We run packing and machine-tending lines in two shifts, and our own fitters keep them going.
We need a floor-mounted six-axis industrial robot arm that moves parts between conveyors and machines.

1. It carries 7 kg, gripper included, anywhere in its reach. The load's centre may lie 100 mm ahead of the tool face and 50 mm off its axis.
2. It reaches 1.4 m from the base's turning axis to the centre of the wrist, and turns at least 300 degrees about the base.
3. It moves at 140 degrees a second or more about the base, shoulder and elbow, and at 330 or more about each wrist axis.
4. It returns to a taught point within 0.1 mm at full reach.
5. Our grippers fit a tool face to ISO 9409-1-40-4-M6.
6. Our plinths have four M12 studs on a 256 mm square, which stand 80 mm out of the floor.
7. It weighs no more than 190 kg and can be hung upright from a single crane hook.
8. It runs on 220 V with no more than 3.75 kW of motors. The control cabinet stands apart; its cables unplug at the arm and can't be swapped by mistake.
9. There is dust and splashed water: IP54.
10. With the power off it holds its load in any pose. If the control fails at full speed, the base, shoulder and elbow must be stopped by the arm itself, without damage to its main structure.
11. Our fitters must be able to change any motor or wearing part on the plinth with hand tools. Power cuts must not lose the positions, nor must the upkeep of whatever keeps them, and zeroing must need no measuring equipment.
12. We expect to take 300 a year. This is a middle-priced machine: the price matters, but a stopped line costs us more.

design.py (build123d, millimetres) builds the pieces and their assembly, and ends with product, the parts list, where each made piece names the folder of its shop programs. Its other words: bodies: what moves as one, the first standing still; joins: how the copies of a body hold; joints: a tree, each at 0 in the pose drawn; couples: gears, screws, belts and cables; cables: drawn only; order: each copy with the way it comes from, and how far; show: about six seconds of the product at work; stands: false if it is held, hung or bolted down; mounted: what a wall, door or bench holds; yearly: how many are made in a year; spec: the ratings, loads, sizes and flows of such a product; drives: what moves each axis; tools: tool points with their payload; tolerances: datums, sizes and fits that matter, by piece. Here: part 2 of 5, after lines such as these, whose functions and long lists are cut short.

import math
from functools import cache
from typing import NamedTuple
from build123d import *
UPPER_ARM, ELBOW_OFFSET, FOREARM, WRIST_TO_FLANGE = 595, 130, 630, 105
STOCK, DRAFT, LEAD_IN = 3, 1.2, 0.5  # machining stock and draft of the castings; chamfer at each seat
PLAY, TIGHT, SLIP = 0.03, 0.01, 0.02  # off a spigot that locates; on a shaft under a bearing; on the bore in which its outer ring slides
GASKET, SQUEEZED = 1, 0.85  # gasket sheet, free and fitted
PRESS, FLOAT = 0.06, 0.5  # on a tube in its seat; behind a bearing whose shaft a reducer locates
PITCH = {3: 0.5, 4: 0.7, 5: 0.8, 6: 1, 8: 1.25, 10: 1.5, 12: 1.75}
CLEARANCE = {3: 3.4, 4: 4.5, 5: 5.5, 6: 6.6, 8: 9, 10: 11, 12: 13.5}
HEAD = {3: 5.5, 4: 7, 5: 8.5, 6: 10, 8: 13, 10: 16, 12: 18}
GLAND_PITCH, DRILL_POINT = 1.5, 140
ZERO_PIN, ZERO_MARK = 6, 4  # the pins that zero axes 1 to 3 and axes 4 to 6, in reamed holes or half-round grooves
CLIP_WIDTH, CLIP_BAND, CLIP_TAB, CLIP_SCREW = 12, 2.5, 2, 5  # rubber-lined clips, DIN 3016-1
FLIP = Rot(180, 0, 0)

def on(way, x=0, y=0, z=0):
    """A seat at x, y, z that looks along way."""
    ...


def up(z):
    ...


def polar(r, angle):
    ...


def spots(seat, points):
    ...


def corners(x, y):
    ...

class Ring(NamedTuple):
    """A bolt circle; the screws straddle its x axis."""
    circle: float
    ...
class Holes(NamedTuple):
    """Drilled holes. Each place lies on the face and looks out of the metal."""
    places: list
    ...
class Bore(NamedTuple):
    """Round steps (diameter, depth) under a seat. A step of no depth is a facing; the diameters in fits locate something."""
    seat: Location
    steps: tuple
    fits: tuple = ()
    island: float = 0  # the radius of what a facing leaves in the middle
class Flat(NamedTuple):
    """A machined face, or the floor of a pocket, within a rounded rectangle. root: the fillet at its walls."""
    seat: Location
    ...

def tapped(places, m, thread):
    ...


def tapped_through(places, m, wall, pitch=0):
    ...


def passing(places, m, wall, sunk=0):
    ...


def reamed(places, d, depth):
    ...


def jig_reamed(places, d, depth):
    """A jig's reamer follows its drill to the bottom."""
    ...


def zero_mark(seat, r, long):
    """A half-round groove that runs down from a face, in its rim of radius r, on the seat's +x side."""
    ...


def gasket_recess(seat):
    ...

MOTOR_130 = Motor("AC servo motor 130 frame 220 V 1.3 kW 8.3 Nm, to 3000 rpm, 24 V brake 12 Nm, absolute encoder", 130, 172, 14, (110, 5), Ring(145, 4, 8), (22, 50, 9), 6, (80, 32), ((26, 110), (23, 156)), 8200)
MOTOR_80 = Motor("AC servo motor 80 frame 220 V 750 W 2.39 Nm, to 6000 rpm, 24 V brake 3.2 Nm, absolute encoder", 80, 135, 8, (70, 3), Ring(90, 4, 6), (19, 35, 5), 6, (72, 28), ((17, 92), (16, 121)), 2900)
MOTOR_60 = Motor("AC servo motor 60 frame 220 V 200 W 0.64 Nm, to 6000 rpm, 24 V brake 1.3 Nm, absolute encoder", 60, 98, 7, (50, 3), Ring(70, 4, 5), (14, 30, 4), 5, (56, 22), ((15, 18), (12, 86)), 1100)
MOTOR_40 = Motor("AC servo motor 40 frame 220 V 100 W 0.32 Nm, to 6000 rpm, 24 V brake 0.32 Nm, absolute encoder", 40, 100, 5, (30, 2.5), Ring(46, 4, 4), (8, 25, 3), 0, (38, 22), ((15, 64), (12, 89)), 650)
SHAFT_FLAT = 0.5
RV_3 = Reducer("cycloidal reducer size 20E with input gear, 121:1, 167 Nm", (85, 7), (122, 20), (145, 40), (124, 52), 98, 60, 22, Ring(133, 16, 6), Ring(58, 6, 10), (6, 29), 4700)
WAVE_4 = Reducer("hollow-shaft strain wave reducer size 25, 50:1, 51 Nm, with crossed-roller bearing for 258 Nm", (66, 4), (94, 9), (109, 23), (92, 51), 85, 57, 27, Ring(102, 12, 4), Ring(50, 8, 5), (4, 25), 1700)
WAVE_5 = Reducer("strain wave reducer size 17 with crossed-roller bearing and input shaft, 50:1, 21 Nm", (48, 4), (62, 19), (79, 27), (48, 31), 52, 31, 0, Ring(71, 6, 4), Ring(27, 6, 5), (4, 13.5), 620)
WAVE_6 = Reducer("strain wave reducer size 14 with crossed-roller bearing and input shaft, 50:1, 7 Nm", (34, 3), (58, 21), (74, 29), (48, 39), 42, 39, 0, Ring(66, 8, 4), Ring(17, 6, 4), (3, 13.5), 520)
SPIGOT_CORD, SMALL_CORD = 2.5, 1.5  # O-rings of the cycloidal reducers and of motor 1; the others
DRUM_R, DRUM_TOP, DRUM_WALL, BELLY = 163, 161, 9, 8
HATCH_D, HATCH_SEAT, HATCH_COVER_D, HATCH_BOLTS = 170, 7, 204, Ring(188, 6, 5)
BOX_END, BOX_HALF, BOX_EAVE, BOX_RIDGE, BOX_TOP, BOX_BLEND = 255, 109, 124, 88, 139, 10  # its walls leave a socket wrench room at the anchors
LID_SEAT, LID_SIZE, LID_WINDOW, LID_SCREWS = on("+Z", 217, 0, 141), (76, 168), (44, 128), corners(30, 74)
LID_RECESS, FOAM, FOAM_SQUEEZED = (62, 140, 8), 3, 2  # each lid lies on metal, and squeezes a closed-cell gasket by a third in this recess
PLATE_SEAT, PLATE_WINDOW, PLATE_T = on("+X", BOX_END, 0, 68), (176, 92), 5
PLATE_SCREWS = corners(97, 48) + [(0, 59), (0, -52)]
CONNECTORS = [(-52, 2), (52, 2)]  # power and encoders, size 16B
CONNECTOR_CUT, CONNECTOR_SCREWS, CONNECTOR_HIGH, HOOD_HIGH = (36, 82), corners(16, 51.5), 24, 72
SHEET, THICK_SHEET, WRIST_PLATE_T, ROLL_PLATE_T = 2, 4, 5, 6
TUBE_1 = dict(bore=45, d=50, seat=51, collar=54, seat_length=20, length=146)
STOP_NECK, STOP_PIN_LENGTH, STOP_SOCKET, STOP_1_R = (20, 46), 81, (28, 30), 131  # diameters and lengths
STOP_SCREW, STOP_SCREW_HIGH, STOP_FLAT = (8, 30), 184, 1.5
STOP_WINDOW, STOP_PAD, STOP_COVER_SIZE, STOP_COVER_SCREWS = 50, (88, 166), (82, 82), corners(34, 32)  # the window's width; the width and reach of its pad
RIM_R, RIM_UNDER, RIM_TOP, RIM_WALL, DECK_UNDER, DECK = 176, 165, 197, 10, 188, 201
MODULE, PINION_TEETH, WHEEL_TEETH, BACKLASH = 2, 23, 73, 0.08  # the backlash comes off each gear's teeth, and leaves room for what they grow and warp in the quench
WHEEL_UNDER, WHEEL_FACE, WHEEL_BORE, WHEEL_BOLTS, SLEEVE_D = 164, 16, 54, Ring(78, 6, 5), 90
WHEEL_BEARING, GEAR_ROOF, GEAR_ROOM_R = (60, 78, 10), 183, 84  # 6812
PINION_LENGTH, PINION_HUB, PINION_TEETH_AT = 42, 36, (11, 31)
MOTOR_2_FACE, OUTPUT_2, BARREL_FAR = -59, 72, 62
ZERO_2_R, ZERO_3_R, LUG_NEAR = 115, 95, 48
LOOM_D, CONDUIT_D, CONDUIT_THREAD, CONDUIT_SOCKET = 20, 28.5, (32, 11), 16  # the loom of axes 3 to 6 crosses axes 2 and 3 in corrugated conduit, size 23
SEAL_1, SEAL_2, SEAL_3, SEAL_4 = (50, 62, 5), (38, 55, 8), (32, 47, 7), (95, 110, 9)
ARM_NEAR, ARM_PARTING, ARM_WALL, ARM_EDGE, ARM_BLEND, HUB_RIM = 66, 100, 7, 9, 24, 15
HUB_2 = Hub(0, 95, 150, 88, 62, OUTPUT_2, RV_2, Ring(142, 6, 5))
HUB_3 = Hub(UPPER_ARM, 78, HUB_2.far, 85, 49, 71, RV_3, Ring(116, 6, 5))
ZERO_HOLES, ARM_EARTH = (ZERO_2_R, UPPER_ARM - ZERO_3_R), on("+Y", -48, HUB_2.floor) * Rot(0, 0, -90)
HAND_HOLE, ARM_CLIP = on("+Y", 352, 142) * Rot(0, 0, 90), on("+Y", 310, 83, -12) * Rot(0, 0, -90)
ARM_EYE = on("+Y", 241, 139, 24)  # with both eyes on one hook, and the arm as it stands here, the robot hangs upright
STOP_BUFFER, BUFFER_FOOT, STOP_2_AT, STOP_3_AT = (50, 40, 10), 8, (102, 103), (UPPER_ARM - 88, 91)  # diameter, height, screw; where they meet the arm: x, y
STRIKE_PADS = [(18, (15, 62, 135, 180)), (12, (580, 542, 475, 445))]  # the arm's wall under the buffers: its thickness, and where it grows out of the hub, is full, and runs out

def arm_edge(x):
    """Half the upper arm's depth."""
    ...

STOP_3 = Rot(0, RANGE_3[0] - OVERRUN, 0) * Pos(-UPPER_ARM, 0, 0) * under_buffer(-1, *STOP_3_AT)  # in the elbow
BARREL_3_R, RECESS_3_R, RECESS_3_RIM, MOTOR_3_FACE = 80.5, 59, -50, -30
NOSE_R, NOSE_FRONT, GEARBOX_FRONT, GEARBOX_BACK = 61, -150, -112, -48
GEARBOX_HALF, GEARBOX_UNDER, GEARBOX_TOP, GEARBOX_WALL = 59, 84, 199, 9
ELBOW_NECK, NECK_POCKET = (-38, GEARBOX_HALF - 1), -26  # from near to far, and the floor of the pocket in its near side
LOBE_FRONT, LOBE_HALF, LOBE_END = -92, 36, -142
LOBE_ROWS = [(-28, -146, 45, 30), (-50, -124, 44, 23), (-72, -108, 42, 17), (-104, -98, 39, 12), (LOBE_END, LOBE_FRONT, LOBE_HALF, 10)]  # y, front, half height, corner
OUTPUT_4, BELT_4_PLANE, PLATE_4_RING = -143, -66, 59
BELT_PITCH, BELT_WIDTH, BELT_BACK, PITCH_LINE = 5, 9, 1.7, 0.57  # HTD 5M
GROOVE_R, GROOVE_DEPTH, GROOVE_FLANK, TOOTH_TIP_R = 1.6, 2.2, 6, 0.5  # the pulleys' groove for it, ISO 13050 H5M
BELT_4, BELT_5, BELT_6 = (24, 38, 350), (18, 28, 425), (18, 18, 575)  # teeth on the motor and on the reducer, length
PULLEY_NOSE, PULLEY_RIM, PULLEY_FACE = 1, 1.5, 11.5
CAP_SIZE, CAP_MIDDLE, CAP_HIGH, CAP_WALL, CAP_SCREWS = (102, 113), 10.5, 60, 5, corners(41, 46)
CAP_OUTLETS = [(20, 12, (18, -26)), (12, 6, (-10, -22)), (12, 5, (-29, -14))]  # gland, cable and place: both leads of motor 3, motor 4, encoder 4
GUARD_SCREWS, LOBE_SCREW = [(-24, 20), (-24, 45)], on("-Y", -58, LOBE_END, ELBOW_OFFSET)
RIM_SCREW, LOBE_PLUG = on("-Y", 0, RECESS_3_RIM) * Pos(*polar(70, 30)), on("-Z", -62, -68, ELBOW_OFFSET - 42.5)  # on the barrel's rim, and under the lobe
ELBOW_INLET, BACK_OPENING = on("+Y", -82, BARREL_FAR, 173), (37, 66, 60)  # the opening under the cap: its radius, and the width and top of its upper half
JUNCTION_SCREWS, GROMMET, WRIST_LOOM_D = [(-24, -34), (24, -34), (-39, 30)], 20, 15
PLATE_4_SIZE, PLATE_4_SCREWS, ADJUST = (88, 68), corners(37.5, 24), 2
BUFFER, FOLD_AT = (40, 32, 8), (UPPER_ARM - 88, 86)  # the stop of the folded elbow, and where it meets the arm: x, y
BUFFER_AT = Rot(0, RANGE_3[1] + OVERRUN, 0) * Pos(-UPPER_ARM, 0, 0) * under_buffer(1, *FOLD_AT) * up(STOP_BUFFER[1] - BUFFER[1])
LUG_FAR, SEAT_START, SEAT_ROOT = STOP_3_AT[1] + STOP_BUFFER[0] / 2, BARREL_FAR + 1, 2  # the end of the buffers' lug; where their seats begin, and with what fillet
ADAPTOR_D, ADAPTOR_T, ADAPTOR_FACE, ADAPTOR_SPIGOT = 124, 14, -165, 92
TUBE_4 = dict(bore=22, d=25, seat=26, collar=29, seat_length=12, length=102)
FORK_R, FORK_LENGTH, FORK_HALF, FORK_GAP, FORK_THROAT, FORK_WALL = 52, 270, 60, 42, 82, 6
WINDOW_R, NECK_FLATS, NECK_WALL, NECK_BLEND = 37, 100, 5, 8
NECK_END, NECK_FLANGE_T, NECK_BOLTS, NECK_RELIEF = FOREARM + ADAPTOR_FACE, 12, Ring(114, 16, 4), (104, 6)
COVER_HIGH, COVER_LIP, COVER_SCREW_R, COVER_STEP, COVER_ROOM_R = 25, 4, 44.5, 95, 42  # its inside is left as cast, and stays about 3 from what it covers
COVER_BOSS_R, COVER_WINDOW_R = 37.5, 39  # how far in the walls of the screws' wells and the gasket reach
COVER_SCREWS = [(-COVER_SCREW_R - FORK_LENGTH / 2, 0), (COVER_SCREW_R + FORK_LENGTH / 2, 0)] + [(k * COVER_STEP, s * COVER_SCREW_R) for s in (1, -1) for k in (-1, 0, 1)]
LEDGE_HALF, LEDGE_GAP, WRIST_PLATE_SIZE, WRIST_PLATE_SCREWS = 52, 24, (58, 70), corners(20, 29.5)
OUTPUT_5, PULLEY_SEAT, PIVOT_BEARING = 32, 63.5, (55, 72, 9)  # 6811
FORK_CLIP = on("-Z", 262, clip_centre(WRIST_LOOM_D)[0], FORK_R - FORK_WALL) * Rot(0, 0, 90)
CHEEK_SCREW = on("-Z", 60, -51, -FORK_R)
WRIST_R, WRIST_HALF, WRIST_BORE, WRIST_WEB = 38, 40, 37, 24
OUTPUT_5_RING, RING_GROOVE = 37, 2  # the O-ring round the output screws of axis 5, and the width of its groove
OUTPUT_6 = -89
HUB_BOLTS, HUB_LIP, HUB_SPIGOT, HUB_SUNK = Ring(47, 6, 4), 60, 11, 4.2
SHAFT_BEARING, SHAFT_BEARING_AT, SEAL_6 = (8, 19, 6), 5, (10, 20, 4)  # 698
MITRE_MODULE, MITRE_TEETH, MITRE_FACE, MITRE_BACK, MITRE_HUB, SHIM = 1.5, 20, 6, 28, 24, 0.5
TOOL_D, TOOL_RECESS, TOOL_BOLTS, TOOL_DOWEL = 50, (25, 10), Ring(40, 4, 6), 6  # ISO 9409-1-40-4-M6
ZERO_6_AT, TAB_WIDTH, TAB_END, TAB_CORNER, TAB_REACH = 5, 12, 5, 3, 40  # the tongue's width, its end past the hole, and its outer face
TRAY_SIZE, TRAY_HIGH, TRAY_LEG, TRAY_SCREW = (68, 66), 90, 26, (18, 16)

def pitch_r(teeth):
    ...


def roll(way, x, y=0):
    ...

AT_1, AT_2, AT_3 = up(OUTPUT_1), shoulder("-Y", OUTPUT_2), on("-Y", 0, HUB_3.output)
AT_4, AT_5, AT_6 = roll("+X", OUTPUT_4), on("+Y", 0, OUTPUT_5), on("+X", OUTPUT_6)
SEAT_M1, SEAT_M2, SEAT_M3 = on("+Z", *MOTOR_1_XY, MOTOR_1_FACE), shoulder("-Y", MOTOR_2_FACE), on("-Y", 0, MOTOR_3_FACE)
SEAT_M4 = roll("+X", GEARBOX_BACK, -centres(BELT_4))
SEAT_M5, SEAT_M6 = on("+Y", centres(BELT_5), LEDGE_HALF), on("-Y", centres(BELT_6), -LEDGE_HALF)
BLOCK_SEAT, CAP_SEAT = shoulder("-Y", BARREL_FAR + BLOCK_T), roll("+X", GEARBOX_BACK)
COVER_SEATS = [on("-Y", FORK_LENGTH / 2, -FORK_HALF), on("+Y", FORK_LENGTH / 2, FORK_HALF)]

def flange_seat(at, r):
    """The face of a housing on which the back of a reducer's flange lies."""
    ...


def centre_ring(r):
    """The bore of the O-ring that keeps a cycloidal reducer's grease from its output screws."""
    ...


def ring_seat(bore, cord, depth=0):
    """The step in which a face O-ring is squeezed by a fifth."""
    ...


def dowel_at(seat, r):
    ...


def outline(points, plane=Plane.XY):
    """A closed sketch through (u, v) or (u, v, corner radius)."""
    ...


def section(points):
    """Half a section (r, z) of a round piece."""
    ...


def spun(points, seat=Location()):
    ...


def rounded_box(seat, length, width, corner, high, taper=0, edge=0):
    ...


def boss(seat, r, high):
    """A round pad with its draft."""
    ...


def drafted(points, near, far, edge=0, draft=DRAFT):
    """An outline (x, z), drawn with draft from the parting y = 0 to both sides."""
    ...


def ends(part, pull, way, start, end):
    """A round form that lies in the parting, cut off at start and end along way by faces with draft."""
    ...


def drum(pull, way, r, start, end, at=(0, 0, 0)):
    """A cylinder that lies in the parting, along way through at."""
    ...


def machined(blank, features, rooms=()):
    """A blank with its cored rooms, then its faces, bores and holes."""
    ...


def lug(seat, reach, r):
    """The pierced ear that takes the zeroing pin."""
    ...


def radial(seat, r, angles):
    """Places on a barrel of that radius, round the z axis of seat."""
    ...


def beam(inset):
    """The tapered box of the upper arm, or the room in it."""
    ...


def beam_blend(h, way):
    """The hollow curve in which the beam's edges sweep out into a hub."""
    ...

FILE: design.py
@cache
def arm_form():
    with BuildPart() as part:
        add(beam(0))
        for h in (HUB_2, HUB_3):
            pad = h.cover_bolts.circle / 2 + 9
            add(spun([(0, ARM_NEAR - STOCK), (h.reducer.hub[0] / 2 + 7, ARM_NEAR - STOCK), (h.reducer.hub[0] / 2 + 9, ARM_NEAR), (h.r - 0.7, ARM_NEAR, 4), (h.r, ARM_PARTING),
                      (h.r - 1, h.far - 2, 8), (pad + 1, h.far - 2), (pad, h.far + STOCK), (0, h.far + STOCK)], on("+Y", h.x)))
        add([beam_blend(HUB_2, 1), beam_blend(HUB_3, -1)])
        add(rounded_box(HAND_HOLE * up(-16), LID_SIZE[0] + 2, LID_SIZE[1] + 2, 4, 16 + STOCK, 2 * DRAFT))
        add(boss(ARM_EYE * up(-8), 15, 8 + STOCK))
    return part.part


@cache
def arm_rooms():
    with BuildPart() as part:
        add(beam(ARM_WALL))
        for h in (HUB_2, HUB_3):
            inner, floor = h.r - ARM_WALL - 1, h.floor - 10
            add(spun([(0, ARM_NEAR), (h.opening + 5, ARM_NEAR), (h.opening + 1, h.far), (0, h.far)], on("+Y", h.x)), mode=Mode.SUBTRACT)
            add(spun([(0, h.floor + STOCK), (h.opening - 8, h.floor + STOCK, 3), (h.opening - 3, floor, 4), (inner, floor, 5), (inner, h.far - HUB_RIM, 5), (h.opening, h.far - HUB_RIM),
                      (h.opening, h.far + 10), (0, h.far + 10)], on("+Y", h.x)))
        for h, (wall, (root, start, end, run_out)) in zip((HUB_2, HUB_3), STRIKE_PADS):
            pad = [(root, h.r), (start, arm_edge(start) - wall, 20), (end, arm_edge(end) - wall, 30), (run_out, arm_edge(run_out) - ARM_WALL + 1), (run_out, h.r)]
            for side in (1, -1):
                extrude(outline([(x, side * z, *r) for x, z, *r in pad], Plane.XZ), h.far, dir=(0, 1, 0), mode=Mode.SUBTRACT)
        add(rounded_box(HAND_HOLE * up(-25), *LID_WINDOW, 8, 35))
        add([boss(on("+Y", x, ARM_NEAR), 9, 16) for x in ZERO_HOLES] + [boss(ARM_EYE * FLIP, 12, 27)], mode=Mode.SUBTRACT)  # they keep the holes blind
        add(rounded_box(ARM_CLIP * Pos(8, 0, ARM_NEAR - ARM_CLIP.position.Y), 34, 18, 5, ARM_CLIP.position.Y - ARM_NEAR, 2 * DRAFT), mode=Mode.SUBTRACT)
    return [part.part]


def hub_cuts(name, h):
    r, face, deep = h.reducer, on("-Y", h.x, h.output), h.output - ARM_NEAR + 1
    return {
        f"{name} output seat": Bore(on("-Y", h.x, ARM_NEAR - 1), ((r.hub[0] + 24, 0), (r.hub[0], deep), ring_seat(centre_ring(r), SPIGOT_CORD, deep)), (r.hub[0],)),
        f"{name} dowel": reamed(dowel_at(face, r), r.dowel[0], 8),
        f"{name} output screws": passing(r.out_bolts.at(face), r.out_bolts.screw, h.floor - h.output),
        f"{name} cover seat": Bore(on("+Y", h.x, h.far), ((2 * h.r, 0),)),
        f"{name} bolt face": Bore(on("+Y", h.x, h.floor), ((2 * h.opening - 6, 0),), island=9),
        f"{name} grease outlet": tapped_through([on("+Y", h.x, h.floor + STOCK)], 8, h.floor + STOCK - h.output),
        f"{name} cover screws": tapped(h.cover_bolts.at(on("+Y", h.x, h.far)), h.cover_bolts.screw, 8.5),
    }


ARM_CUTS = {**hub_cuts("shoulder", HUB_2), **hub_cuts("elbow", HUB_3),
            "gate land": Flat(on("-X", 1.2 - HUB_2.r, ARM_NEAR), 2 * (ARM_PARTING + 12 - ARM_NEAR), 60),
            "clamp recesses": Holes(RV_3.out_bolts.at(on("-Y", HUB_3.x, HUB_3.output))[::2], CLEARANCE[12], 5, point=118),  # for the heads of the screws that hold it on the mill
            "earth screw": tapped([ARM_EARTH], 4, 8.5),
            "zero holes": reamed([on("-Y", x, ARM_NEAR) for x in ZERO_HOLES], ZERO_PIN, 10),
            "lid seat": Flat(HAND_HOLE, LID_SIZE[0] + 20, LID_SIZE[1] + 12, 10),
            "gasket recess": gasket_recess(HAND_HOLE),
            "lid screws": tapped(spots(HAND_HOLE, LID_SCREWS), 4, 8.5),
            "clip screw": tapped([ARM_CLIP], CLIP_SCREW, 9.5),
            "eye seat": Bore(ARM_EYE, ((36, 0),)),
            "eye bolt": tapped([ARM_EYE], 10, 19.5)}


@cache
def make_upper_arm():
    return machined(arm_form(), ARM_CUTS, arm_rooms())


@cache
def elbow_form():
    back, far = GEARBOX_BACK + STOCK + 2, BARREL_FAR + STOCK
    with BuildPart() as part:
        add(spun([(0, MOTOR_3_FACE - STOCK), (RECESS_3_R - 1.5, MOTOR_3_FACE - STOCK), (RECESS_3_R + 1, RECESS_3_RIM, 2), (BARREL_3_R - 1, RECESS_3_RIM, 6), (BARREL_3_R, 0),
                  (BARREL_3_R - 1.3, far), (0, far)], on("+Y")))
        nose = spun([(0, NOSE_FRONT - 9), (NOSE_R, NOSE_FRONT - 9), (NOSE_R, GEARBOX_FRONT + 12, 60), (NOSE_R - 7, GEARBOX_FRONT + 34), (0, GEARBOX_FRONT + 34)], roll("+X", 0))
        add(ends(nose, "+Y", "+X", NOSE_FRONT - STOCK - 1, GEARBOX_BACK))
        add(drafted([(GEARBOX_FRONT, GEARBOX_UNDER - 14, 14), (GEARBOX_BACK - 4, GEARBOX_UNDER - 14), (GEARBOX_BACK - 4, GEARBOX_UNDER - 1), (back, GEARBOX_UNDER - 1), (back, GEARBOX_TOP + 1),
                     (GEARBOX_FRONT, GEARBOX_TOP + 1, 18)], -GEARBOX_HALF, GEARBOX_HALF) & gearbox_rounding())
        add(elbow_lobe())
        add(drafted([(-74, 20), (-100, 80), (-50, 80), (-50, 20)], NECK_POCKET, ELBOW_NECK[1] - 4))  # the neck's web
        add(drafted([(-58, 40), (-58, GEARBOX_UNDER + 5), (back, GEARBOX_UNDER + 5), (back, GEARBOX_UNDER - 3), (-8, GEARBOX_UNDER - 3), (8, 70)], *ELBOW_NECK, draft=2))  # its rear flange, which runs out on the barrel
        add(drafted([(-76, -10), (-85, 28, 70), (-108, 78), (-93, 78), (-58, 10)], *ELBOW_NECK, edge=4, draft=2))  # its front flange
        front, rear = [[(p.position.X, p.position.Z) for p in spots(seat, [(r, 0, STOCK + 0.5), (-r, 0, STOCK + 0.5), (-r, 0, -20)])]
                       for seat, r in ((BUFFER_AT, 24), (STOP_3, STOP_BUFFER[0] / 2))]
        add(drafted([front[1], front[0], *rear[:2], (*rear[2], 12), (*front[2], 12)], -10, LUG_FAR, draft=1))  # one solid lug carries both buffers
        add(boss(ELBOW_INLET * up(-20), 23, 20 + STOCK))
        add(lug(on("-Y", 0, far - 1) * Rot(0, 0, -90), ZERO_3_R, 16))
    return part.part


def gearbox_rounding():
    with BuildPart() as part:
        extrude(outline([(y, z, 16) for y, z in ((GEARBOX_HALF - 1, GEARBOX_UNDER - 20), (GEARBOX_HALF - 1, GEARBOX_TOP + 2), (1 - GEARBOX_HALF, GEARBOX_TOP + 2), (1 - GEARBOX_HALF, GEARBOX_UNDER - 20))],
                        Plane.YZ), -NOSE_FRONT, dir=(-1, 0, 0))
    return part.part


def elbow_lobe():
    """The arm on the near side that holds the belt and carries motor 4. It grows out of the nose in a hollow curve."""
    def across(y, front, half, corner):
        back = GEARBOX_BACK + STOCK + 1.8 + y * math.tan(math.radians(DRAFT))
        return outline([(front, ELBOW_OFFSET - half, corner), (back, ELBOW_OFFSET - half), (back, ELBOW_OFFSET + half), (front, ELBOW_OFFSET + half, corner)], Plane.XZ.offset(-y))
    with BuildPart() as part:
        loft([across(*row) for row in LOBE_ROWS])
        end = part.edges().group_by(Axis.Y)[0]
        fillet([e for e in end if e.center().X < GEARBOX_BACK - 5], 6)
    return part.part


@cache
def elbow_rooms():
    step, inner = HUB_3.output - RV_3.flange[1] + STOCK, GEARBOX_BACK - GEARBOX_WALL
    grease = spun([(0, MOTOR_3_FACE - 12), (17, MOTOR_3_FACE - 12), (17, -16), (34, -16, 3), (38, -9, 3), (70, -9, 5), (70, 8, 4), (RV_3.spigot[0] / 2 - STOCK, 10), (RV_3.spigot[0] / 2 - STOCK, step),
                   (RV_3.flange[0] / 2 - 2, step), (RV_3.flange[0] / 2 - 2, BARREL_FAR + 10), (0, BARREL_FAR + 10)], on("+Y"))
    seat = OUTPUT_4 + WAVE_4.flange[1]
    with BuildPart() as belt_room:
        add(spun([(0, NOSE_FRONT - 12), (SEAL_4[1] / 2 - STOCK, NOSE_FRONT - 12), (SEAL_4[1] / 2 - STOCK, seat - STOCK), (WAVE_4.spigot[0] / 2 - STOCK, seat - STOCK),
                  (WAVE_4.spigot[0] / 2 - STOCK, seat + 24), (BACK_OPENING[0], seat + 24), (BACK_OPENING[0], GEARBOX_BACK + 12), (0, GEARBOX_BACK + 12)], roll("+X", 0)))
        add(rounded_box(CAP_SEAT * Pos(0, BACK_OPENING[2] / 2, -18), *BACK_OPENING[1:], 5, 30))
        add(rounded_box(roll("-X", inner) * Pos(0, -5), 2 * GEARBOX_HALF - 16, 112, 16, inner - seat - 19, edge=5))
        add(rounded_box(roll("-X", inner, (LOBE_END + 14) / 2), -LOBE_END - 14, 2 * LOBE_HALF - 14, 26, 26, edge=4))
        loft([outline([(x, ELBOW_OFFSET + z, 7) for x, z in ((front, -half), (inner - 1, -half), (inner - 1, half), (front, half))], Plane.XZ.offset(-y))
              for y, front, half in ((-44, -101, 37), (-112, -88, 30.5))], ruled=True)
        add(spun([(0, -12), (27.5, -12), (27.5, 12), (0, 12)], SEAT_M4))
    return [grease, belt_room.part]


def buffer_seat(seat):
    return Flat(Pos(0, LUG_FAR - seat.position.Y, 0) * seat, 84, 2 * (LUG_FAR - SEAT_START), SEAT_ROOT + 1, root=SEAT_ROOT)


GREASE_3 = radial(on("-Y", 0, 0), BARREL_3_R, (22.5, 247.5))
ELBOW_CUTS = {
    "reducer 3 seat": Bore(on("+Y", 0, BARREL_FAR), ((172, 0), (RV_3.flange[0] + 2, BARREL_FAR - HUB_3.output + RV_3.flange[1]), (RV_3.spigot[0], BARREL_FAR - HUB_3.output + RV_3.spigot[1] + 1)), (RV_3.spigot[0],)),
    "lug face": Flat(on("+Y", 0, BARREL_FAR, -ZERO_3_R), 60, 60, 10),
    "reducer 3 screws": tapped(RV_3.case_bolts.at(flange_seat(AT_3, RV_3)), 6, 12),
    "zero hole": reamed([on("+Y", 0, BARREL_FAR, -ZERO_3_R)], ZERO_PIN, BARREL_FAR - LUG_NEAR + 1),
    "motor 3 seat": Bore(SEAT_M3, ((2 * RECESS_3_R - 6, 0), (MOTOR_80.pilot[0], 4), (SEAL_3[1], 4 + SEAL_3[2]), (SEAL_3[1] - 6, 16)), (MOTOR_80.pilot[0], SEAL_3[1])),
    "motor 3 screws": tapped(MOTOR_80.bolts.at(SEAT_M3), 6, 14),
    "reducer 4 seat": Bore(roll("-X", NOSE_FRONT), ((2 * NOSE_R + 20, 0), (SEAL_4[1], OUTPUT_4 + WAVE_4.flange[1] - NOSE_FRONT), (WAVE_4.spigot[0], OUTPUT_4 + WAVE_4.flange[1] - NOSE_FRONT + 21)), (SEAL_4[1], WAVE_4.spigot[0])),
    "reducer 4 screws": tapped(WAVE_4.case_bolts.at(flange_seat(AT_4, WAVE_4)), WAVE_4.case_bolts.screw, 13),
    "zero mark": zero_mark(roll("-X", NOSE_FRONT) * Rot(0, 0, -90), NOSE_R, 8),
    "gate land": Flat(on("+X", BARREL_3_R - 1.2), 44, 44, 10),
    "conduit seat": Bore(ELBOW_INLET, ((CONDUIT_THREAD[0] + 18, 0),)),
    "conduit gland": tapped_through([ELBOW_INLET], CONDUIT_THREAD[0], 16, GLAND_PITCH),
    "stop seat": buffer_seat(STOP_3),
    "stop screw": tapped([STOP_3], STOP_BUFFER[2], 15),
    "lobe screw": tapped_through([LOBE_SCREW], 4, 14),
    "lobe plug": tapped_through([LOBE_PLUG], 6, 10),
    "rim screw": tapped([RIM_SCREW], 4, 9.5),
    "socket plate screws": tapped_through(spots(CAP_SEAT, JUNCTION_SCREWS), 4, GEARBOX_WALL),
    "back face": Flat(CAP_SEAT * Pos(-40, 21.5), 260, 140, 10),
    "motor plate ring": Bore(SEAT_M4, (ring_seat(PLATE_4_RING, SMALL_CORD),)),
    "cap screws": tapped_through(spots(CAP_SEAT * Pos(0, CAP_MIDDLE), CAP_SCREWS), 5, GEARBOX_WALL),
    "motor plate screws": tapped_through(spots(SEAT_M4, PLATE_4_SCREWS), 5, GEARBOX_WALL),
    "buffer seat": buffer_seat(BUFFER_AT),
    "buffer screw": tapped([BUFFER_AT], BUFFER[2], 15),
    "grease plugs 3": tapped_through(GREASE_3, 8, 11),
}


@cache
def make_elbow_housing():
    return machined(elbow_form(), ELBOW_CUTS, elbow_rooms())


def cap_pocket(z, less):
    """Its inside at height z, with a pillar for each corner screw and a thicker wall for the guard's screws."""
    x, y, high = CAP_SCREWS[0][0] - 8 - less, CAP_SCREWS[0][1] - 8 - less, CAP_SIZE[1] / 2 - CAP_WALL - 0.5 - less
    side = lambda wide: [(wide - less, y, 4), (x, y, 5), (x, high, 4)]
    upper = side(CAP_SIZE[0] / 2 - CAP_WALL - 3) + [(-u, v, r) for u, v, r in side(CAP_SIZE[0] / 2 - CAP_WALL - 0.5)[::-1]]
    return Pos(0, CAP_MIDDLE, z) * outline(upper + [(u, -v, r) for u, v, r in upper[::-1]])


@cache
def cap_form():
    """The cap behind axis 4, over the sockets at which the main harness ends."""
    middle = Pos(0, CAP_MIDDLE, -STOCK)
    with BuildPart() as part:
        add(rounded_box(middle, *CAP_SIZE, 12, CAP_HIGH + STOCK + 2, DRAFT, 3))
        loft([cap_pocket(-STOCK, 0), cap_pocket(CAP_HIGH - CAP_WALL - 1, 1.8)], ruled=True, mode=Mode.SUBTRACT)
    return part.part


CAP_SIDE = on("+X", CAP_SIZE[0] / 2 - 3)
CAP_CUTS = {
    "rim": Flat(on("-Z", 0, CAP_MIDDLE), 200, 200),
    "back": Flat(Pos(0, CAP_MIDDLE, CAP_HIGH), 200, 200),
    "screws": passing(spots(Pos(0, CAP_MIDDLE, CAP_HIGH), CAP_SCREWS), 5, CAP_HIGH),
    **{f"M{m} glands": tapped_through(spots(up(CAP_HIGH), [at for size, _, at in CAP_OUTLETS if size == m]), m, CAP_WALL + 1, GLAND_PITCH) for m in (20, 12)},
    "side": Flat(CAP_SIDE * Pos(CAP_MIDDLE, CAP_HIGH / 2), 200, 150),
    "guard screws": tapped_through(spots(CAP_SIDE, GUARD_SCREWS), 4, 8),
}


@cache
def make_elbow_cap():
    return machined(cap_form(), CAP_CUTS)


def octagon(flats, x, corner):
    """The neck's section; its upright sides lean in from the parting."""
    half, side = flats / 2, flats / 2 * math.tan(math.pi / 8)
    quarter = [(half - 0.5, side, corner), (side, half, corner)]
    upper = quarter + [(-y, z, r) for y, z, r in quarter[::-1]]
    return outline([(half, 0), *upper, (-half, 0), *[(y, -z, r) for y, z, r in upper[::-1]]], Plane.YZ.offset(x))


@cache
def forearm_form():
    flange = NECK_END - NECK_FLANGE_T - STOCK
    with BuildPart() as part:
        with BuildSketch(Plane.XZ):
            with Locations((FORK_LENGTH / 2, 0)):
                SlotCenterToCenter(FORK_LENGTH, 2 * FORK_R)
        extrude(amount=2 * FORK_HALF, both=True)
        wide, narrow = FORK_HALF + STOCK + 0.5, FORK_HALF + STOCK - 1
        extrude(outline([(wide, 0), (narrow, FORK_R + 9), (-narrow, FORK_R + 9), (-wide, 0), (-narrow, -FORK_R - 9), (narrow, -FORK_R - 9)], Plane.YZ), NECK_END, both=True, mode=Mode.INTERSECT)
        throat = [(-2 * FORK_R, -FORK_GAP), (FORK_THROAT, -FORK_GAP, 12), (FORK_THROAT, FORK_GAP, 12), (-2 * FORK_R, FORK_GAP)]
        extrude(outline(throat), FORK_R + 1, both=True, taper=-DRAFT, mode=Mode.SUBTRACT)
        extrude(octagon(NECK_FLATS, FORK_LENGTH, 5), flange + 3 - FORK_LENGTH, dir=(1, 0, 0))
        fillet(part.edges(Select.NEW), NECK_BLEND)
        add(drum("+Z", "+X", ADAPTOR_D / 2, flange - 0.5, NECK_END + STOCK + 0.5))
    return part.part


@cache
def forearm_rooms():
    front, inner = FORK_THROAT + FORK_WALL + 1, FORK_R - FORK_WALL
    with BuildPart() as part:
        extrude(outline([(front, -inner, 8), (FORK_LENGTH + inner, -inner, inner - 1), (FORK_LENGTH + inner, inner, inner - 1), (front, inner, 8)], Plane.XZ), FORK_HALF - 12, both=True)
        extrude(outline([(front + 4, -WINDOW_R, 12), (FORK_LENGTH + WINDOW_R, -WINDOW_R, WINDOW_R - 1), (FORK_LENGTH + WINDOW_R, WINDOW_R, WINDOW_R - 1), (front + 4, WINDOW_R, 12)], Plane.XZ),
                FORK_HALF + 10, both=True)
        extrude(octagon(NECK_FLATS - 2 * NECK_WALL - 1, FORK_LENGTH, 5), NECK_END - 22 - FORK_LENGTH, dir=(1, 0, 0))
        add(spun([(0, NECK_END - 30), (42, NECK_END - 30), (42, NECK_END + 12), (0, NECK_END + 12)], on("+X")))
        for seat in (SEAT_M5, SEAT_M6):  # the ledges for the motor plates
            add([rounded_box(seat * Pos(0, s * (LEDGE_GAP + 15), -13), WRIST_PLATE_SIZE[0] - 2, 30, 4, 13 + STOCK - 1) for s in (1, -1)], mode=Mode.SUBTRACT)
    return [part.part]


NECK_SEAT = on("+X", NECK_END)
NECK_DOWEL = (4, NECK_BOLTS.circle / 2)

FOREARM_CUTS = {
    "near face": Flat(COVER_SEATS[0], 480, 200),
    "pivot bearing": Bore(on("-Y", 0, -FORK_HALF), ((PIVOT_BEARING[1] + 4, 0), (PIVOT_BEARING[1] + SLIP, PIVOT_BEARING[2] + 1 + FLOAT), (PIVOT_BEARING[1] - 5, 19)), (PIVOT_BEARING[1] + SLIP,)),
    "motor 6 ledge": Flat(SEAT_M6, WRIST_PLATE_SIZE[0] + 12, WRIST_PLATE_SIZE[1] + 2, 6),
    "motor 6 screws": tapped_through(spots(SEAT_M6, WRIST_PLATE_SCREWS), 4, 13),
    "near cover screws": tapped(spots(COVER_SEATS[0], COVER_SCREWS), 4, 9),
    "far face": Flat(COVER_SEATS[1], 480, 200),
    "reducer 5 seat": Bore(on("+Y", 0, FORK_HALF), ((WAVE_5.flange[0] + 1, FORK_HALF - OUTPUT_5 - WAVE_5.body[1]), (WAVE_5.body[0], 19)), (WAVE_5.body[0],)),
    "reducer 5 screws": tapped_through(WAVE_5.case_bolts.at(AT_5 * up(WAVE_5.body[1])), 4, 9),
    "motor 5 ledge": Flat(SEAT_M5, WRIST_PLATE_SIZE[0] + 12, WRIST_PLATE_SIZE[1] + 2, 6),
    "motor 5 screws": tapped_through(spots(SEAT_M5, WRIST_PLATE_SCREWS), 4, 13),
    "far cover screws": tapped(spots(COVER_SEATS[1], COVER_SCREWS), 4, 9),
    "zero mark": zero_mark(on("+Y", 0, FORK_HALF) * Rot(0, 0, 180), FORK_R, FORK_HALF - FORK_GAP + 1),
    "clip screw": tapped_through([FORK_CLIP * up(-FORK_WALL) * FLIP], CLIP_SCREW, FORK_WALL),
    "cheek screw": tapped([CHEEK_SCREW], 4, 9.5),
    "neck seat": Bore(NECK_SEAT, ((ADAPTOR_D + 20, 0), (ADAPTOR_SPIGOT, 5)), (ADAPTOR_SPIGOT,)),
    "neck screws": passing(NECK_BOLTS.at(NECK_SEAT), 4, NECK_FLANGE_T + STOCK),
    "neck dowel": reamed([NECK_SEAT * Pos(NECK_DOWEL[1], 0)], NECK_DOWEL[0], 7),
}


@cache
def make_forearm():
    with BuildPart() as part:
        add(machined(forearm_form(), FOREARM_CUTS, forearm_rooms()))
        under = -NECK_FLANGE_T
        add(spun([(NECK_RELIEF[0] / 2, under), (ADAPTOR_D, under), (ADAPTOR_D, under - NECK_RELIEF[1]), (NECK_RELIEF[0] / 2, under - NECK_RELIEF[1])], NECK_SEAT), mode=Mode.SUBTRACT)  # under the screws' heads
    return part.part


@cache
def cover_form():
    """The crowned oval over a wrist belt: one section, run along both sides and turned round both ends."""
    r, h = FORK_R, COVER_HIGH
    with BuildSketch(Plane.YZ) as wall:
        with BuildLine():
            Polyline((COVER_ROOM_R - 0.2, COVER_LIP), (COVER_ROOM_R, -STOCK + 1), (r, -STOCK + 1), (r - 0.2, COVER_LIP - 1), (r - 1, COVER_LIP), (r - 5.5, COVER_LIP))
            RadiusArc((r - 5.5, COVER_LIP), (r - 25, h - 1), -21)
            RadiusArc((r - 25, h - 1), (0, h), -420)
            Line((0, h), (0, h - 4))
            RadiusArc((0, h - 4), (r - 27, h - 4.8), 420)
            RadiusArc((r - 27, h - 4.8), (COVER_ROOM_R - 0.2, COVER_LIP), 17)
        make_face()
    with BuildPart() as part:
        extrude(wall.sketch, FORK_LENGTH / 2, both=True)
        revolve(Pos(-FORK_LENGTH / 2, 0) * wall.sketch, Axis((-FORK_LENGTH / 2, 0, 0), (0, 0, 1)), 180)
        add(part.part.rotate(Axis.Z, 180))
        add([spun([(0, -STOCK + 1), (6.2, -STOCK + 1), (6, COVER_LIP - 0.5), (0, COVER_LIP - 0.5)], Pos(*p)) for p in COVER_SCREWS])
        inner = COVER_BOSS_R - COVER_SCREW_R
        for x, y in COVER_SCREWS:
            outward = Pos(x, y) * Rot(0, 0, math.copysign(90, y) if y else 90 - math.copysign(90, x))
            extrude(outward * outline([(inner, 1), (0.5, 1), (0, 8), (-3, 15.5), (inner, 15.5)], Plane.XZ), 6.5, both=True)
    return part.part


COVER_CUTS = {
    "rim": Flat(on("-Z"), 480, 200),
    "screws": passing(spots(up(COVER_HIGH - 3), COVER_SCREWS), 4, COVER_HIGH - 3, COVER_HIGH - 3 - COVER_LIP + 0.5),
}


@cache
def make_wrist_cover():
    return machined(cover_form(), COVER_CUTS)


WRIST_NOSE = OUTPUT_6 + WAVE_6.flange[1]


@cache
def wrist_form():
    end, nose_r = WRIST_HALF + STOCK, WAVE_6.flange[0] / 2
    with BuildPart() as part:
        add(drum("+Z", "+Y", WRIST_R, -end, end))
        add(ends(spun([(0, WRIST_NOSE - 9), (nose_r, WRIST_NOSE - 9), (nose_r, WRIST_NOSE + 10), (WRIST_R + 1.5, -28, 40), (WRIST_R - 3, 0), (0, 0)], on("+X")), "+Z", "+X", WRIST_NOSE - STOCK, WRIST_R))
    return part.part


@cache
def wrist_rooms():
    r = WRIST_BORE / 2 - STOCK + 1
    with BuildPart() as part:
        add(spun([(0, -WRIST_HALF - 10), (r, -WRIST_HALF - 10), (r, -22), (27, -16, 4), (27, 14, 4), (r, WRIST_WEB - STOCK), (0, WRIST_WEB - STOCK)], on("+Y")))
        add(spun([(0, WRIST_NOSE - 10), (21, WRIST_NOSE - 10), (21, -42), (26, -36, 4), (26, -24, 4), (18, -10), (0, -10)], on("+X")))
    return [part.part]


HUB_SEAT, GREASE_5 = on("-Y", 0, -WRIST_HALF), [on("+X", WRIST_R), on("+Z", z=WRIST_R)]  # inlet and vent
WRIST_CUTS = {
    "hub seat": Bore(HUB_SEAT, ((2 * WRIST_R + 12, 0), ring_seat(WRIST_BORE + 1, SMALL_CORD), (WRIST_BORE, WRIST_HALF + WRIST_WEB)), (WRIST_BORE,)),
    "hub screws": tapped(HUB_BOLTS.at(HUB_SEAT), 4, 12),
    "output seat": Bore(on("+Y", 0, WRIST_HALF), ((2 * WRIST_R + 12, 0), (WAVE_5.body[0] + 3, WRIST_HALF - OUTPUT_5 - 3), (WAVE_5.hub[0], WRIST_HALF - OUTPUT_5)), (WAVE_5.hub[0],)),
    "output ring": Bore(AT_5, ((OUTPUT_5_RING + 2 * RING_GROOVE, 0.8 * SMALL_CORD),), island=OUTPUT_5_RING / 2),
    "output screws": passing(WAVE_5.out_bolts.at(AT_5), 5, OUTPUT_5 - WRIST_WEB + STOCK),
    "output dowel": reamed(dowel_at(AT_5, WAVE_5), WAVE_5.dowel[0], 5),
    "reducer 6 seat": Bore(flange_seat(AT_6, WAVE_6), ((WAVE_6.flange[0] + 14, 0), (WAVE_6.spigot[0], 11)), (WAVE_6.spigot[0],)),
    "reducer 6 screws": tapped(WAVE_6.case_bolts.at(flange_seat(AT_6, WAVE_6)), 4, 11.5),
    "zero hole": reamed([on("+Y", -FORK_R, WAVE_6.flange[0] / 2)], ZERO_MARK, 4),
    "grease plugs": tapped_through(GREASE_5, 8, 11),
}


@cache
def make_wrist_body():
    return machined(wrist_form(), WRIST_CUTS, wrist_rooms())


def motor_outline(m, notched=True, less=0):
    """A servo's square, with its corners cut off or hollowed for the screws."""
    half, at = m.frame / 2 - less, m.bolts.circle / 2 / math.sqrt(2)
    with BuildSketch() as sketch:
        Rectangle(2 * half, 2 * half)
        Circle(m.bolts.circle / 2 + HEAD[m.bolts.screw] * 0.75, mode=Mode.INTERSECT)
        if notched:
            r = HEAD[m.bolts.screw] * (0.85 if m.frame > 100 else 0.6)
            with Locations(*corners(at + m.frame / 2 - r, at + m.frame / 2 - r)):
                RectangleRounded(m.frame, m.frame, r, mode=Mode.SUBTRACT)
    return sketch.sketch


# ================================================================ turned pieces: half sections (r, z), a third number is a chamfer
def broken(points):
    """The section with its chamfers drawn out."""
    out = []
    for before, p, after in zip(points[-1:] + points[:-1], points, points[1:] + points[:1]):
        toward = lambda q: tuple(round(a + (b - a) * p[2] / math.dist(p[:2], q[:2]), 4) for a, b in zip(p[:2], q[:2]))
        out += [toward(before), toward(after)] if len(p) > 2 else [p]
    return out


def tube_section(bore, d, seat, collar, seat_length, length):
    r, top = (seat + PRESS) / 2, 3 + seat_length
    return broken([(bore / 2, 0, 0.5), (collar / 2, 0, 0.3), (collar / 2, 3), (r, 3), (r, top), (d / 2, top + 2), (d / 2, length, 0.5), (bore / 2, length, 0.5)])


TUBE_1_SECTION, TUBE_4_SECTION = tube_section(**TUBE_1), tube_section(**TUBE_4)


STOP_SHANK_R, STOP_PIN_AT = STOP_SOCKET[0] / 2 - 0.1, Pos(-STOP_1_R, 0, RIM_UNDER + STOP_SOCKET[1] - STOP_PIN_LENGTH) * Rot(0, 0, 180)
STOP_PIN_SECTION = broken([(0, 0), (STOP_NECK[0] / 2, 0, 1), (STOP_NECK[0] / 2, STOP_NECK[1]), (STOP_SHANK_R, STOP_PIN_LENGTH - STOP_SOCKET[1]), (STOP_SHANK_R, STOP_PIN_LENGTH, 1), (0, STOP_PIN_LENGTH)])
STOP_PIN_CUTS = {"flat": Flat(on("+X", STOP_SHANK_R - STOP_FLAT, 0, STOP_SCREW_HIGH - STOP_PIN_AT.position.Z), 36, 10, 0.1)}  # the set screw's tip lies in it, so that the pin can't fall


@cache
def make_stop_pin():
    return machined(spun(STOP_PIN_SECTION), STOP_PIN_CUTS)


@cache
def make_base_tube():
    return spun(TUBE_1_SECTION)


@cache
def make_forearm_tube():
    return spun(TUBE_4_SECTION)


def gear_outline(teeth):
    """Involute teeth of 20 degrees, one of them on +x."""
    pitch, angle = MODULE * teeth / 2, math.radians(20)
    base, root, tip = pitch * math.cos(angle), pitch - 1.25 * MODULE, pitch + MODULE
    involute = lambda a: math.tan(a) - a
    half = lambda r: math.degrees((math.pi * MODULE / 2 - BACKLASH) / (2 * pitch) + involute(angle) - involute(math.acos(min(base / r, 1))))
    start, edges = max(base, root), []
    for k in range(teeth):
        at = lambda r, side, turn=0: polar(r, (k + turn) * 360 / teeth + side * half(r))
        for side in (-1, 1):
            edges.append(Edge.make_spline([Vector(at(start + (tip - start) * t, side)) for t in (0, 0.15, 0.4, 0.7, 1)]))
            if root < base:
                edges.append(Edge.make_line(at(root, side), at(base, side)))
        edges += [Edge.make_three_point_arc(at(tip, -1), at(tip, 0), at(tip, 1)), Edge.make_three_point_arc(at(root, 1), at(root, 0, 0.5), at(root, -1, 1))]
    face = Face(Wire(edges))
    return face if face.normal_at().Z > 0 else -face


def keyway_top(d, key):
    return d / 2 + {5: 2.3, 6: 2.8}[key]  # DIN 6885


def keyway(d, key, z0, z1):
    return Pos(keyway_top(d, key) / 2, 0, (z0 + z1) / 2) * Box(keyway_top(d, key), key, z1 - z0, mode=Mode.PRIVATE)


WHEEL_LENGTH, WHEEL_R = GEAR_ROOF + WHEEL_BEARING[2] - WHEEL_UNDER, MODULE * (WHEEL_TEETH + 2) / 2
WHEEL_JOURNAL = WHEEL_BEARING[0] + TIGHT


def wheel_section(stock=0):
    journal, recess, shoulder_z = WHEEL_JOURNAL / 2 + stock, SLEEVE_D / 2 - stock, GEAR_ROOF - WHEEL_UNDER
    return broken([(recess, 0, 0.5), (WHEEL_R, 0), (WHEEL_R, WHEEL_FACE), (33, WHEEL_FACE, 1), (33, shoulder_z), (journal, shoulder_z), (journal, WHEEL_LENGTH, 0.5),
                   (WHEEL_BORE / 2, WHEEL_LENGTH, 0.5), (WHEEL_BORE / 2, 2), (recess, 2)])


WHEEL_CUTS = {"screws": passing(WHEEL_BOLTS.at(up(WHEEL_FACE)), WHEEL_BOLTS.screw, WHEEL_FACE - 2, 5.5)}


@cache
def make_centre_gear():
    with BuildPart() as part:
        revolve(section(wheel_section()), Axis.Z)
        extrude(up(-1) * gear_outline(WHEEL_TEETH), WHEEL_LENGTH + 2, mode=Mode.INTERSECT)
    return machined(part.part, WHEEL_CUTS)


def pinion_section(stock=0):
    bore, hub, tip, (z0, z1) = MOTOR_130.shaft[0] / 2 - stock, PINION_HUB / 2, MODULE * (PINION_TEETH + 2) / 2, PINION_TEETH_AT
    return broken([(bore, 0, 0.5), (hub, 0, 0.5), (hub, z0, 1), (tip, z0), (tip, z1), (hub, z1, 1), (hub, PINION_LENGTH, 0.5), (bore, PINION_LENGTH, 0.5)])


@cache
def make_pinion():
    with BuildPart() as part:
        revolve(section(pinion_section()), Axis.Z)
        extrude(up(-1) * gear_outline(PINION_TEETH), PINION_LENGTH + 2, mode=Mode.INTERSECT)
        add(keyway(MOTOR_130.shaft[0], MOTOR_130.key, -1, PINION_LENGTH + 1), mode=Mode.SUBTRACT)
    return part.part


class Pulley(NamedTuple):
    """Flanged on one side; the two of a belt face opposite ways and so keep it between them."""
    teeth: int
    bore: float
    key: float = 0
    recess: float = 0  # a hollow one is screwed to the end of its shaft, teeth first

    @property
    def tip(self):
        return round(pitch_r(self.teeth) - PITCH_LINE, 2)

    @property
    def length(self):
        return PULLEY_NOSE + PULLEY_RIM + PULLEY_FACE

    @property
    def section(self):
        hub, rim, under, end = (self.recess or self.bore - 3) / 2 + 3, self.tip + 2.5, PULLEY_NOSE + PULLEY_RIM, self.length
        mouth = [(self.recess / 2, end, 0.5), (self.recess / 2, end - 2), (self.bore / 2, end - 2)] if self.recess else [(self.bore / 2, end, 0.3)]
        return broken([(self.bore / 2, 0, 0.3), (hub, 0), (hub, PULLEY_NOSE), (rim, PULLEY_NOSE, 0.3), (rim, under), (self.tip, under), (self.tip, end, 0.3)] + mouth)

    @property
    def groove(self):
        """One side of the groove on +x: where its round bottom ends, where its flank ends, and where the tooth's rounded tip meets the rim."""
        rise, out = Vector(polar(1, GROOVE_FLANK)), Vector(polar(1, GROOVE_FLANK + 90))
        foot = Vector(self.tip - GROOVE_DEPTH + GROOVE_R, 0) + out * GROOVE_R
        centre = foot + out * TOOTH_TIP_R
        flank = rise * (math.sqrt((self.tip - TOOTH_TIP_R) ** 2 - centre.dot(out) ** 2) - centre.dot(rise))
        return [(p.X, p.Y) for p in (foot, foot + flank, (centre + flank).normalized() * self.tip)]

    @property
    def cuts(self):
        if self.recess:
            return {"screws": passing(ROLL_PULLEY_BOLTS.at(up(self.length - 2)), ROLL_PULLEY_BOLTS.screw, self.length - 2)}
        return {"set screw": Holes([on("+X", self.tip, 0, self.length - PULLEY_FACE / 2)], 4, self.tip - self.bore / 2 + 2.5, self.tip - self.bore / 2 + 1.5, PITCH[4])}


ROLL_INPUT_D, ROLL_INPUT_END, ROLL_PULLEY_BOLTS = 42, 72.5, Ring(35, 4, 3)
PULLEY_M4, PULLEY_4 = Pulley(BELT_4[0], MOTOR_60.shaft[0], MOTOR_60.key), Pulley(BELT_4[1], WAVE_4.bore, recess=ROLL_INPUT_D)
PULLEY_SMALL, PULLEY_5 = Pulley(BELT_5[0], MOTOR_40.shaft[0]), Pulley(BELT_5[1], MOTOR_40.shaft[0])


def pulley(p):
    foot, head, land = p.groove
    with BuildSketch() as groove:
        with BuildLine() as side:
            RadiusArc((p.tip - GROOVE_DEPTH, 0), foot, GROOVE_R)
            Line(foot, head)
            RadiusArc(head, land, -TOOTH_TIP_R)
            Polyline(land, (p.tip + 1, land[1]), (p.tip + 1, 0))
            mirror(side.line, Plane.XZ)
        make_face()
    with BuildPart() as part:
        revolve(section(p.section), Axis.Z)
        with BuildSketch(Plane.XY.offset(PULLEY_NOSE + PULLEY_RIM)):
            with PolarLocations(0, p.teeth):
                add(groove.sketch)
        extrude(amount=PULLEY_FACE, dir=(0, 0, 1), mode=Mode.SUBTRACT)
        if p.key:
            add(keyway(p.bore, p.key, -1, p.length + 1), mode=Mode.SUBTRACT)
    return machined(part.part, p.cuts)


@cache
def make_roll_motor_pulley():
    return pulley(PULLEY_M4)


@cache
def make_roll_pulley():
    return pulley(PULLEY_4)


@cache
def make_wrist_pulley():
    return pulley(PULLEY_SMALL)


@cache
def make_pitch_pulley():
    return pulley(PULLEY_5)


ADAPTOR_AT, ADAPTOR_HIGH, ADAPTOR_WEB = roll("-X", OUTPUT_4 + 2), OUTPUT_4 + 2 - ADAPTOR_FACE, 14
ADAPTOR_SECTION = broken([(WAVE_4.hub[0] / 2, 0, 0.5), (SEAL_4[0] / 2, 0, 1), (SEAL_4[0] / 2, ADAPTOR_HIGH - ADAPTOR_T), (ADAPTOR_D / 2, ADAPTOR_HIGH - ADAPTOR_T, 1), (ADAPTOR_D / 2, ADAPTOR_HIGH, 0.5),
                          ((ADAPTOR_SPIGOT - PLAY) / 2, ADAPTOR_HIGH), ((ADAPTOR_SPIGOT - PLAY) / 2, ADAPTOR_HIGH + 4, 0.5), (38, ADAPTOR_HIGH + 4, 0.5), (38, ADAPTOR_WEB),
                          (TUBE_4["seat"] / 2, ADAPTOR_WEB, 0.5), (TUBE_4["seat"] / 2, 2), (WAVE_4.hub[0] / 2, 2)])
ADAPTOR_CUTS = {
    "output screws": passing(WAVE_4.out_bolts.at(up(ADAPTOR_WEB)), 5, ADAPTOR_WEB - 2),
    "output dowel": reamed(dowel_at(up(ADAPTOR_WEB), WAVE_4), WAVE_4.dowel[0], ADAPTOR_WEB - 1),
    "neck screws": tapped(NECK_BOLTS.at(up(ADAPTOR_HIGH)), 4, 9.5),
    "neck dowel": reamed([Pos(NECK_DOWEL[1], 0, ADAPTOR_HIGH)], NECK_DOWEL[0], 6),
    "zero mark": zero_mark(up(ADAPTOR_HIGH) * Rot(0, 0, -90), NOSE_R, ADAPTOR_T + 0.5),
}


@cache
def make_forearm_flange():
    return machined(spun(ADAPTOR_SECTION), ADAPTOR_CUTS)


HUB_LENGTH, HUB_JOURNAL = PULLEY_SEAT - WRIST_HALF + HUB_SPIGOT, FORK_HALF - 1 - WRIST_HALF + HUB_SPIGOT
HUB_BORE, HUB_STEPS = SHAFT_BEARING[1] + SLIP, (SHAFT_BEARING_AT + SHAFT_BEARING[2], HUB_LENGTH - SHAFT_BEARING[2])  # the two shoulders between the bearings locate the shaft
HUB_SECTION = broken([(SEAL_6[1] / 2, 0, 0.3), ((WRIST_BORE - PLAY) / 2, 0, 0.5), ((WRIST_BORE - PLAY) / 2, HUB_SPIGOT), ((PIVOT_BEARING[0] + TIGHT) / 2, HUB_SPIGOT, 0.5),
                      ((PIVOT_BEARING[0] + TIGHT) / 2, HUB_JOURNAL), (HUB_LIP / 2, HUB_JOURNAL), (HUB_LIP / 2, HUB_LENGTH, 0.5), (HUB_BORE / 2, HUB_LENGTH, 0.3),
                      (HUB_BORE / 2, HUB_STEPS[1]), (8.5, HUB_STEPS[1]), (8.5, HUB_STEPS[0]), (HUB_BORE / 2, HUB_STEPS[0]), (HUB_BORE / 2, SEAL_6[2]), (SEAL_6[1] / 2, SEAL_6[2])])
HUB_CUTS = {"screws": passing(HUB_BOLTS.at(up(HUB_LENGTH)), HUB_BOLTS.screw, HUB_LENGTH - HUB_SPIGOT, HUB_SUNK)}


@cache
def make_wrist_hub():
    return machined(spun(HUB_SECTION), HUB_CUTS)


SHAFT_START, SPACER_D = 10, 11
SHAFT_STEPS = [z - SHAFT_START for z in (MITRE_BACK + SHIM, WRIST_HALF - HUB_SPIGOT + SHAFT_BEARING_AT, PULLEY_SEAT - 0.5, PULLEY_SEAT + PULLEY_SMALL.length - 0.5)]
SHAFT_R = [(SHAFT_BEARING[0] - 0.02) / 2, SEAL_6[0] / 2, (SHAFT_BEARING[0] + 0.6 * TIGHT) / 2]
SHAFT_CUTS = {f"{name} flat": Flat(on("+X", SHAFT_BEARING[0] / 2 - SHAFT_FLAT, 0, z), 24, 6, 0.1)
              for name, z in (("gear", MITRE_BACK - 4 - SHAFT_START), ("pulley", PULLEY_SEAT + PULLEY_SMALL.length - PULLEY_FACE / 2 - SHAFT_START))}


def shaft_section(stock=0):
    """The seal's land is hardened to 55 HRC and plunge-ground to Ra 0.4, as DIN 3760 asks; the bearings' journal is ground with it."""
    end, land, journal = SHAFT_R[0], SHAFT_R[1] + stock, SHAFT_R[2] + stock
    return broken([(0, 0), (end, 0, 0.5), (end, SHAFT_STEPS[0]), (land, SHAFT_STEPS[0], 0.3 + stock), (land, SHAFT_STEPS[1]), (journal, SHAFT_STEPS[1]),
                   (journal, SHAFT_STEPS[2]), (end, SHAFT_STEPS[2] + 0.5), (end, SHAFT_STEPS[3], 0.5), (0, SHAFT_STEPS[3])])


@cache
def make_mitre_shaft():
    return machined(spun(shaft_section()), SHAFT_CUTS)


SPACER_LENGTH = HUB_STEPS[1] - HUB_STEPS[0]
SPACER_SECTION = broken([(4.1, 0), (SPACER_D / 2, 0, 0.3), (SPACER_D / 2, SPACER_LENGTH, 0.3), (4.1, SPACER_LENGTH)])


@cache
def make_bearing_spacer():
    return spun(SPACER_SECTION)


TOOL_AT, TOOL_LENGTH = on("-X", OUTPUT_6 + 2), WRIST_TO_FLANGE + OUTPUT_6 + 2
TOOL_FLOOR = TOOL_LENGTH - TOOL_RECESS[1]
TOOL_SECTION = broken([(WAVE_6.hub[0] / 2, 0, 0.5), ((TOOL_D - 0.02) / 2, 0, 0.5), ((TOOL_D - 0.02) / 2, TOOL_LENGTH, 0.5), (TOOL_RECESS[0] / 2, TOOL_LENGTH, 0.5), (TOOL_RECESS[0] / 2, TOOL_FLOOR),
                       (0, TOOL_FLOOR), (0, 2), (WAVE_6.hub[0] / 2, 2)])
TOOL_CUTS = {
    "tool screws": tapped(TOOL_BOLTS.at(up(TOOL_LENGTH)), 6, 10),
    "tool dowel": reamed([Pos(0, TOOL_BOLTS.circle / 2, TOOL_LENGTH)], TOOL_DOWEL, 7),
    "output screws": passing(WAVE_6.out_bolts.at(up(TOOL_FLOOR)), 4, TOOL_FLOOR - 2),
    "output dowel": reamed(dowel_at(on("-Z", z=2), WAVE_6), WAVE_6.dowel[0], 3.5),
    "zero hole": jig_reamed([on("+X", TOOL_D / 2, 0, ZERO_6_AT)], ZERO_MARK, 7),
}


@cache
def make_tool_flange():
    return machined(spun(TOOL_SECTION), TOOL_CUTS)


# ================================================================ pieces cut from sheet
def plate(shape, thick, holes=(), windows=(), features=None):
    """A flat piece: its outline, holes as (diameter, centres), other windows, and what is tapped after cutting."""
    with BuildPart() as part:
        with BuildSketch():
            add(shape)
            for d, centres in holes:
                with Locations(*centres):
                    Circle(d / 2, mode=Mode.SUBTRACT)
            for window in windows:
                add(window, mode=Mode.SUBTRACT)
        extrude(amount=thick)
    return machined(part.part, features) if features else part.part


def centres_of(ring):
    return [tuple(p.position)[:2] for p in ring.at(Location())]


def slots(centres, length, width, turn=0):
    return [Pos(*p) * SlotOverall(length, width, rotation=turn) for p in centres]


@cache
def make_box_lid():
    return plate(RectangleRounded(*LID_SIZE, 3), THICK_SHEET, [(CLEARANCE[4], LID_SCREWS)])


@cache
def make_lid_gasket():
    return plate(RectangleRounded(LID_RECESS[0] - 1, LID_RECESS[1] - 1, LID_RECESS[2]), FOAM, windows=[RectangleRounded(LID_WINDOW[0], LID_WINDOW[1] - 4, 8)])


@cache
def make_stop_cover():
    """Closes the window at which the stop pin of axis 1 is looked at and renewed"""
    return plate(RectangleRounded(*STOP_COVER_SIZE, 3), SHEET, [(CLEARANCE[5], STOP_COVER_SCREWS)])


def plate_outline():
    z = PLATE_SEAT.position.Z
    gable = [(BOX_HALF - 2, BELLY + 1 - z, 3), (BOX_HALF - 3, BOX_EAVE - 1 - z, 4), (BOX_RIDGE - 1, BOX_TOP - 2 - z, 6)]
    return outline(gable + [(-u, v, r) for u, v, r in gable[::-1]])


TRAY_SCREWS = [(s * TRAY_SCREW[0], TRAY_HIGH - TRAY_SCREW[1] - PLATE_SEAT.position.Z) for s in (1, -1)]
EARTH_AT = (0, -28)
BAR_AT, BAR_SIZE, BAR_WAYS, BAR_PITCH, BAR_FIXING = (-77.5, 0), (9, 84, 6.5), 10, 6.5, [(0, -37.5), (0, 37.5)]  # the earth bar, beside the power connector
BAR_TERMINALS, BAR_STUDS = [(0, (k - (BAR_WAYS - 1) / 2) * BAR_PITCH) for k in range(BAR_WAYS)], [(BAR_AT[0] + u, BAR_AT[1] + v) for u, v in BAR_FIXING]
PLATE_CUTS = {"connector screws": tapped_through(spots(up(PLATE_T), [(x + u, y + v) for x, y in CONNECTORS for u, v in CONNECTOR_SCREWS]), 4, PLATE_T),
              "studs": reamed(spots(up(PLATE_T), TRAY_SCREWS + [EARTH_AT] + BAR_STUDS), 4, PLATE_T + 1)}  # their flush heads close the holes


@cache
def make_connector_plate(features=True):
    return plate(plate_outline(), PLATE_T, [(CLEARANCE[5], PLATE_SCREWS)], [Pos(*p) * RectangleRounded(*CONNECTOR_CUT, 3) for p in CONNECTORS], features and PLATE_CUTS)


@cache
def make_plate_gasket():
    return plate(plate_outline(), GASKET, [(CLEARANCE[5], PLATE_SCREWS)], [RectangleRounded(*PLATE_WINDOW, 8)])


@cache
def make_bottom_cover():
    return plate(Circle(HATCH_COVER_D / 2), SHEET, [(CLEARANCE[5], centres_of(HATCH_BOLTS))])


@cache
def make_bottom_gasket():
    return plate(Circle(HATCH_COVER_D / 2), GASKET, [(CLEARANCE[5], centres_of(HATCH_BOLTS)), (HATCH_D, [(0, 0)])])


def hub_cover(h):
    return plate(Circle(h.cover_bolts.circle / 2 + 8), THICK_SHEET, [(CLEARANCE[5], centres_of(h.cover_bolts)), (CONDUIT_THREAD[0] + 0.5, [(0, 0)])])


def hub_gasket(h):
    return plate(Circle(h.cover_bolts.circle / 2 + 8), GASKET, [(CLEARANCE[5], centres_of(h.cover_bolts)), (2 * h.opening, [(0, 0)])])


@cache
def make_shoulder_hub_cover():
    return hub_cover(HUB_2)


@cache
def make_elbow_hub_cover():
    return hub_cover(HUB_3)


@cache
def make_shoulder_hub_gasket():
    return hub_gasket(HUB_2)


@cache
def make_elbow_hub_gasket():
    return hub_gasket(HUB_3)


@cache
def make_cap_gasket():
    return plate(RectangleRounded(CAP_SIZE[0] - 3, CAP_SIZE[1] - 1, 11), GASKET, [(CLEARANCE[5], CAP_SCREWS)], [Pos(0, -CAP_MIDDLE) * cap_pocket(0, 0)])


class Crimp(NamedTuple):
    """A connector whose crimped contacts click into its housings after the leads are threaded. The socket's ears lie along y."""
    name: str
    width: float
    height: float
    turn: float


POWER_CRIMP = Crimp("keyed crimp connector for a panel, 6 poles at 4.2 mm, 600 V 20 A", 14, 10, 0)
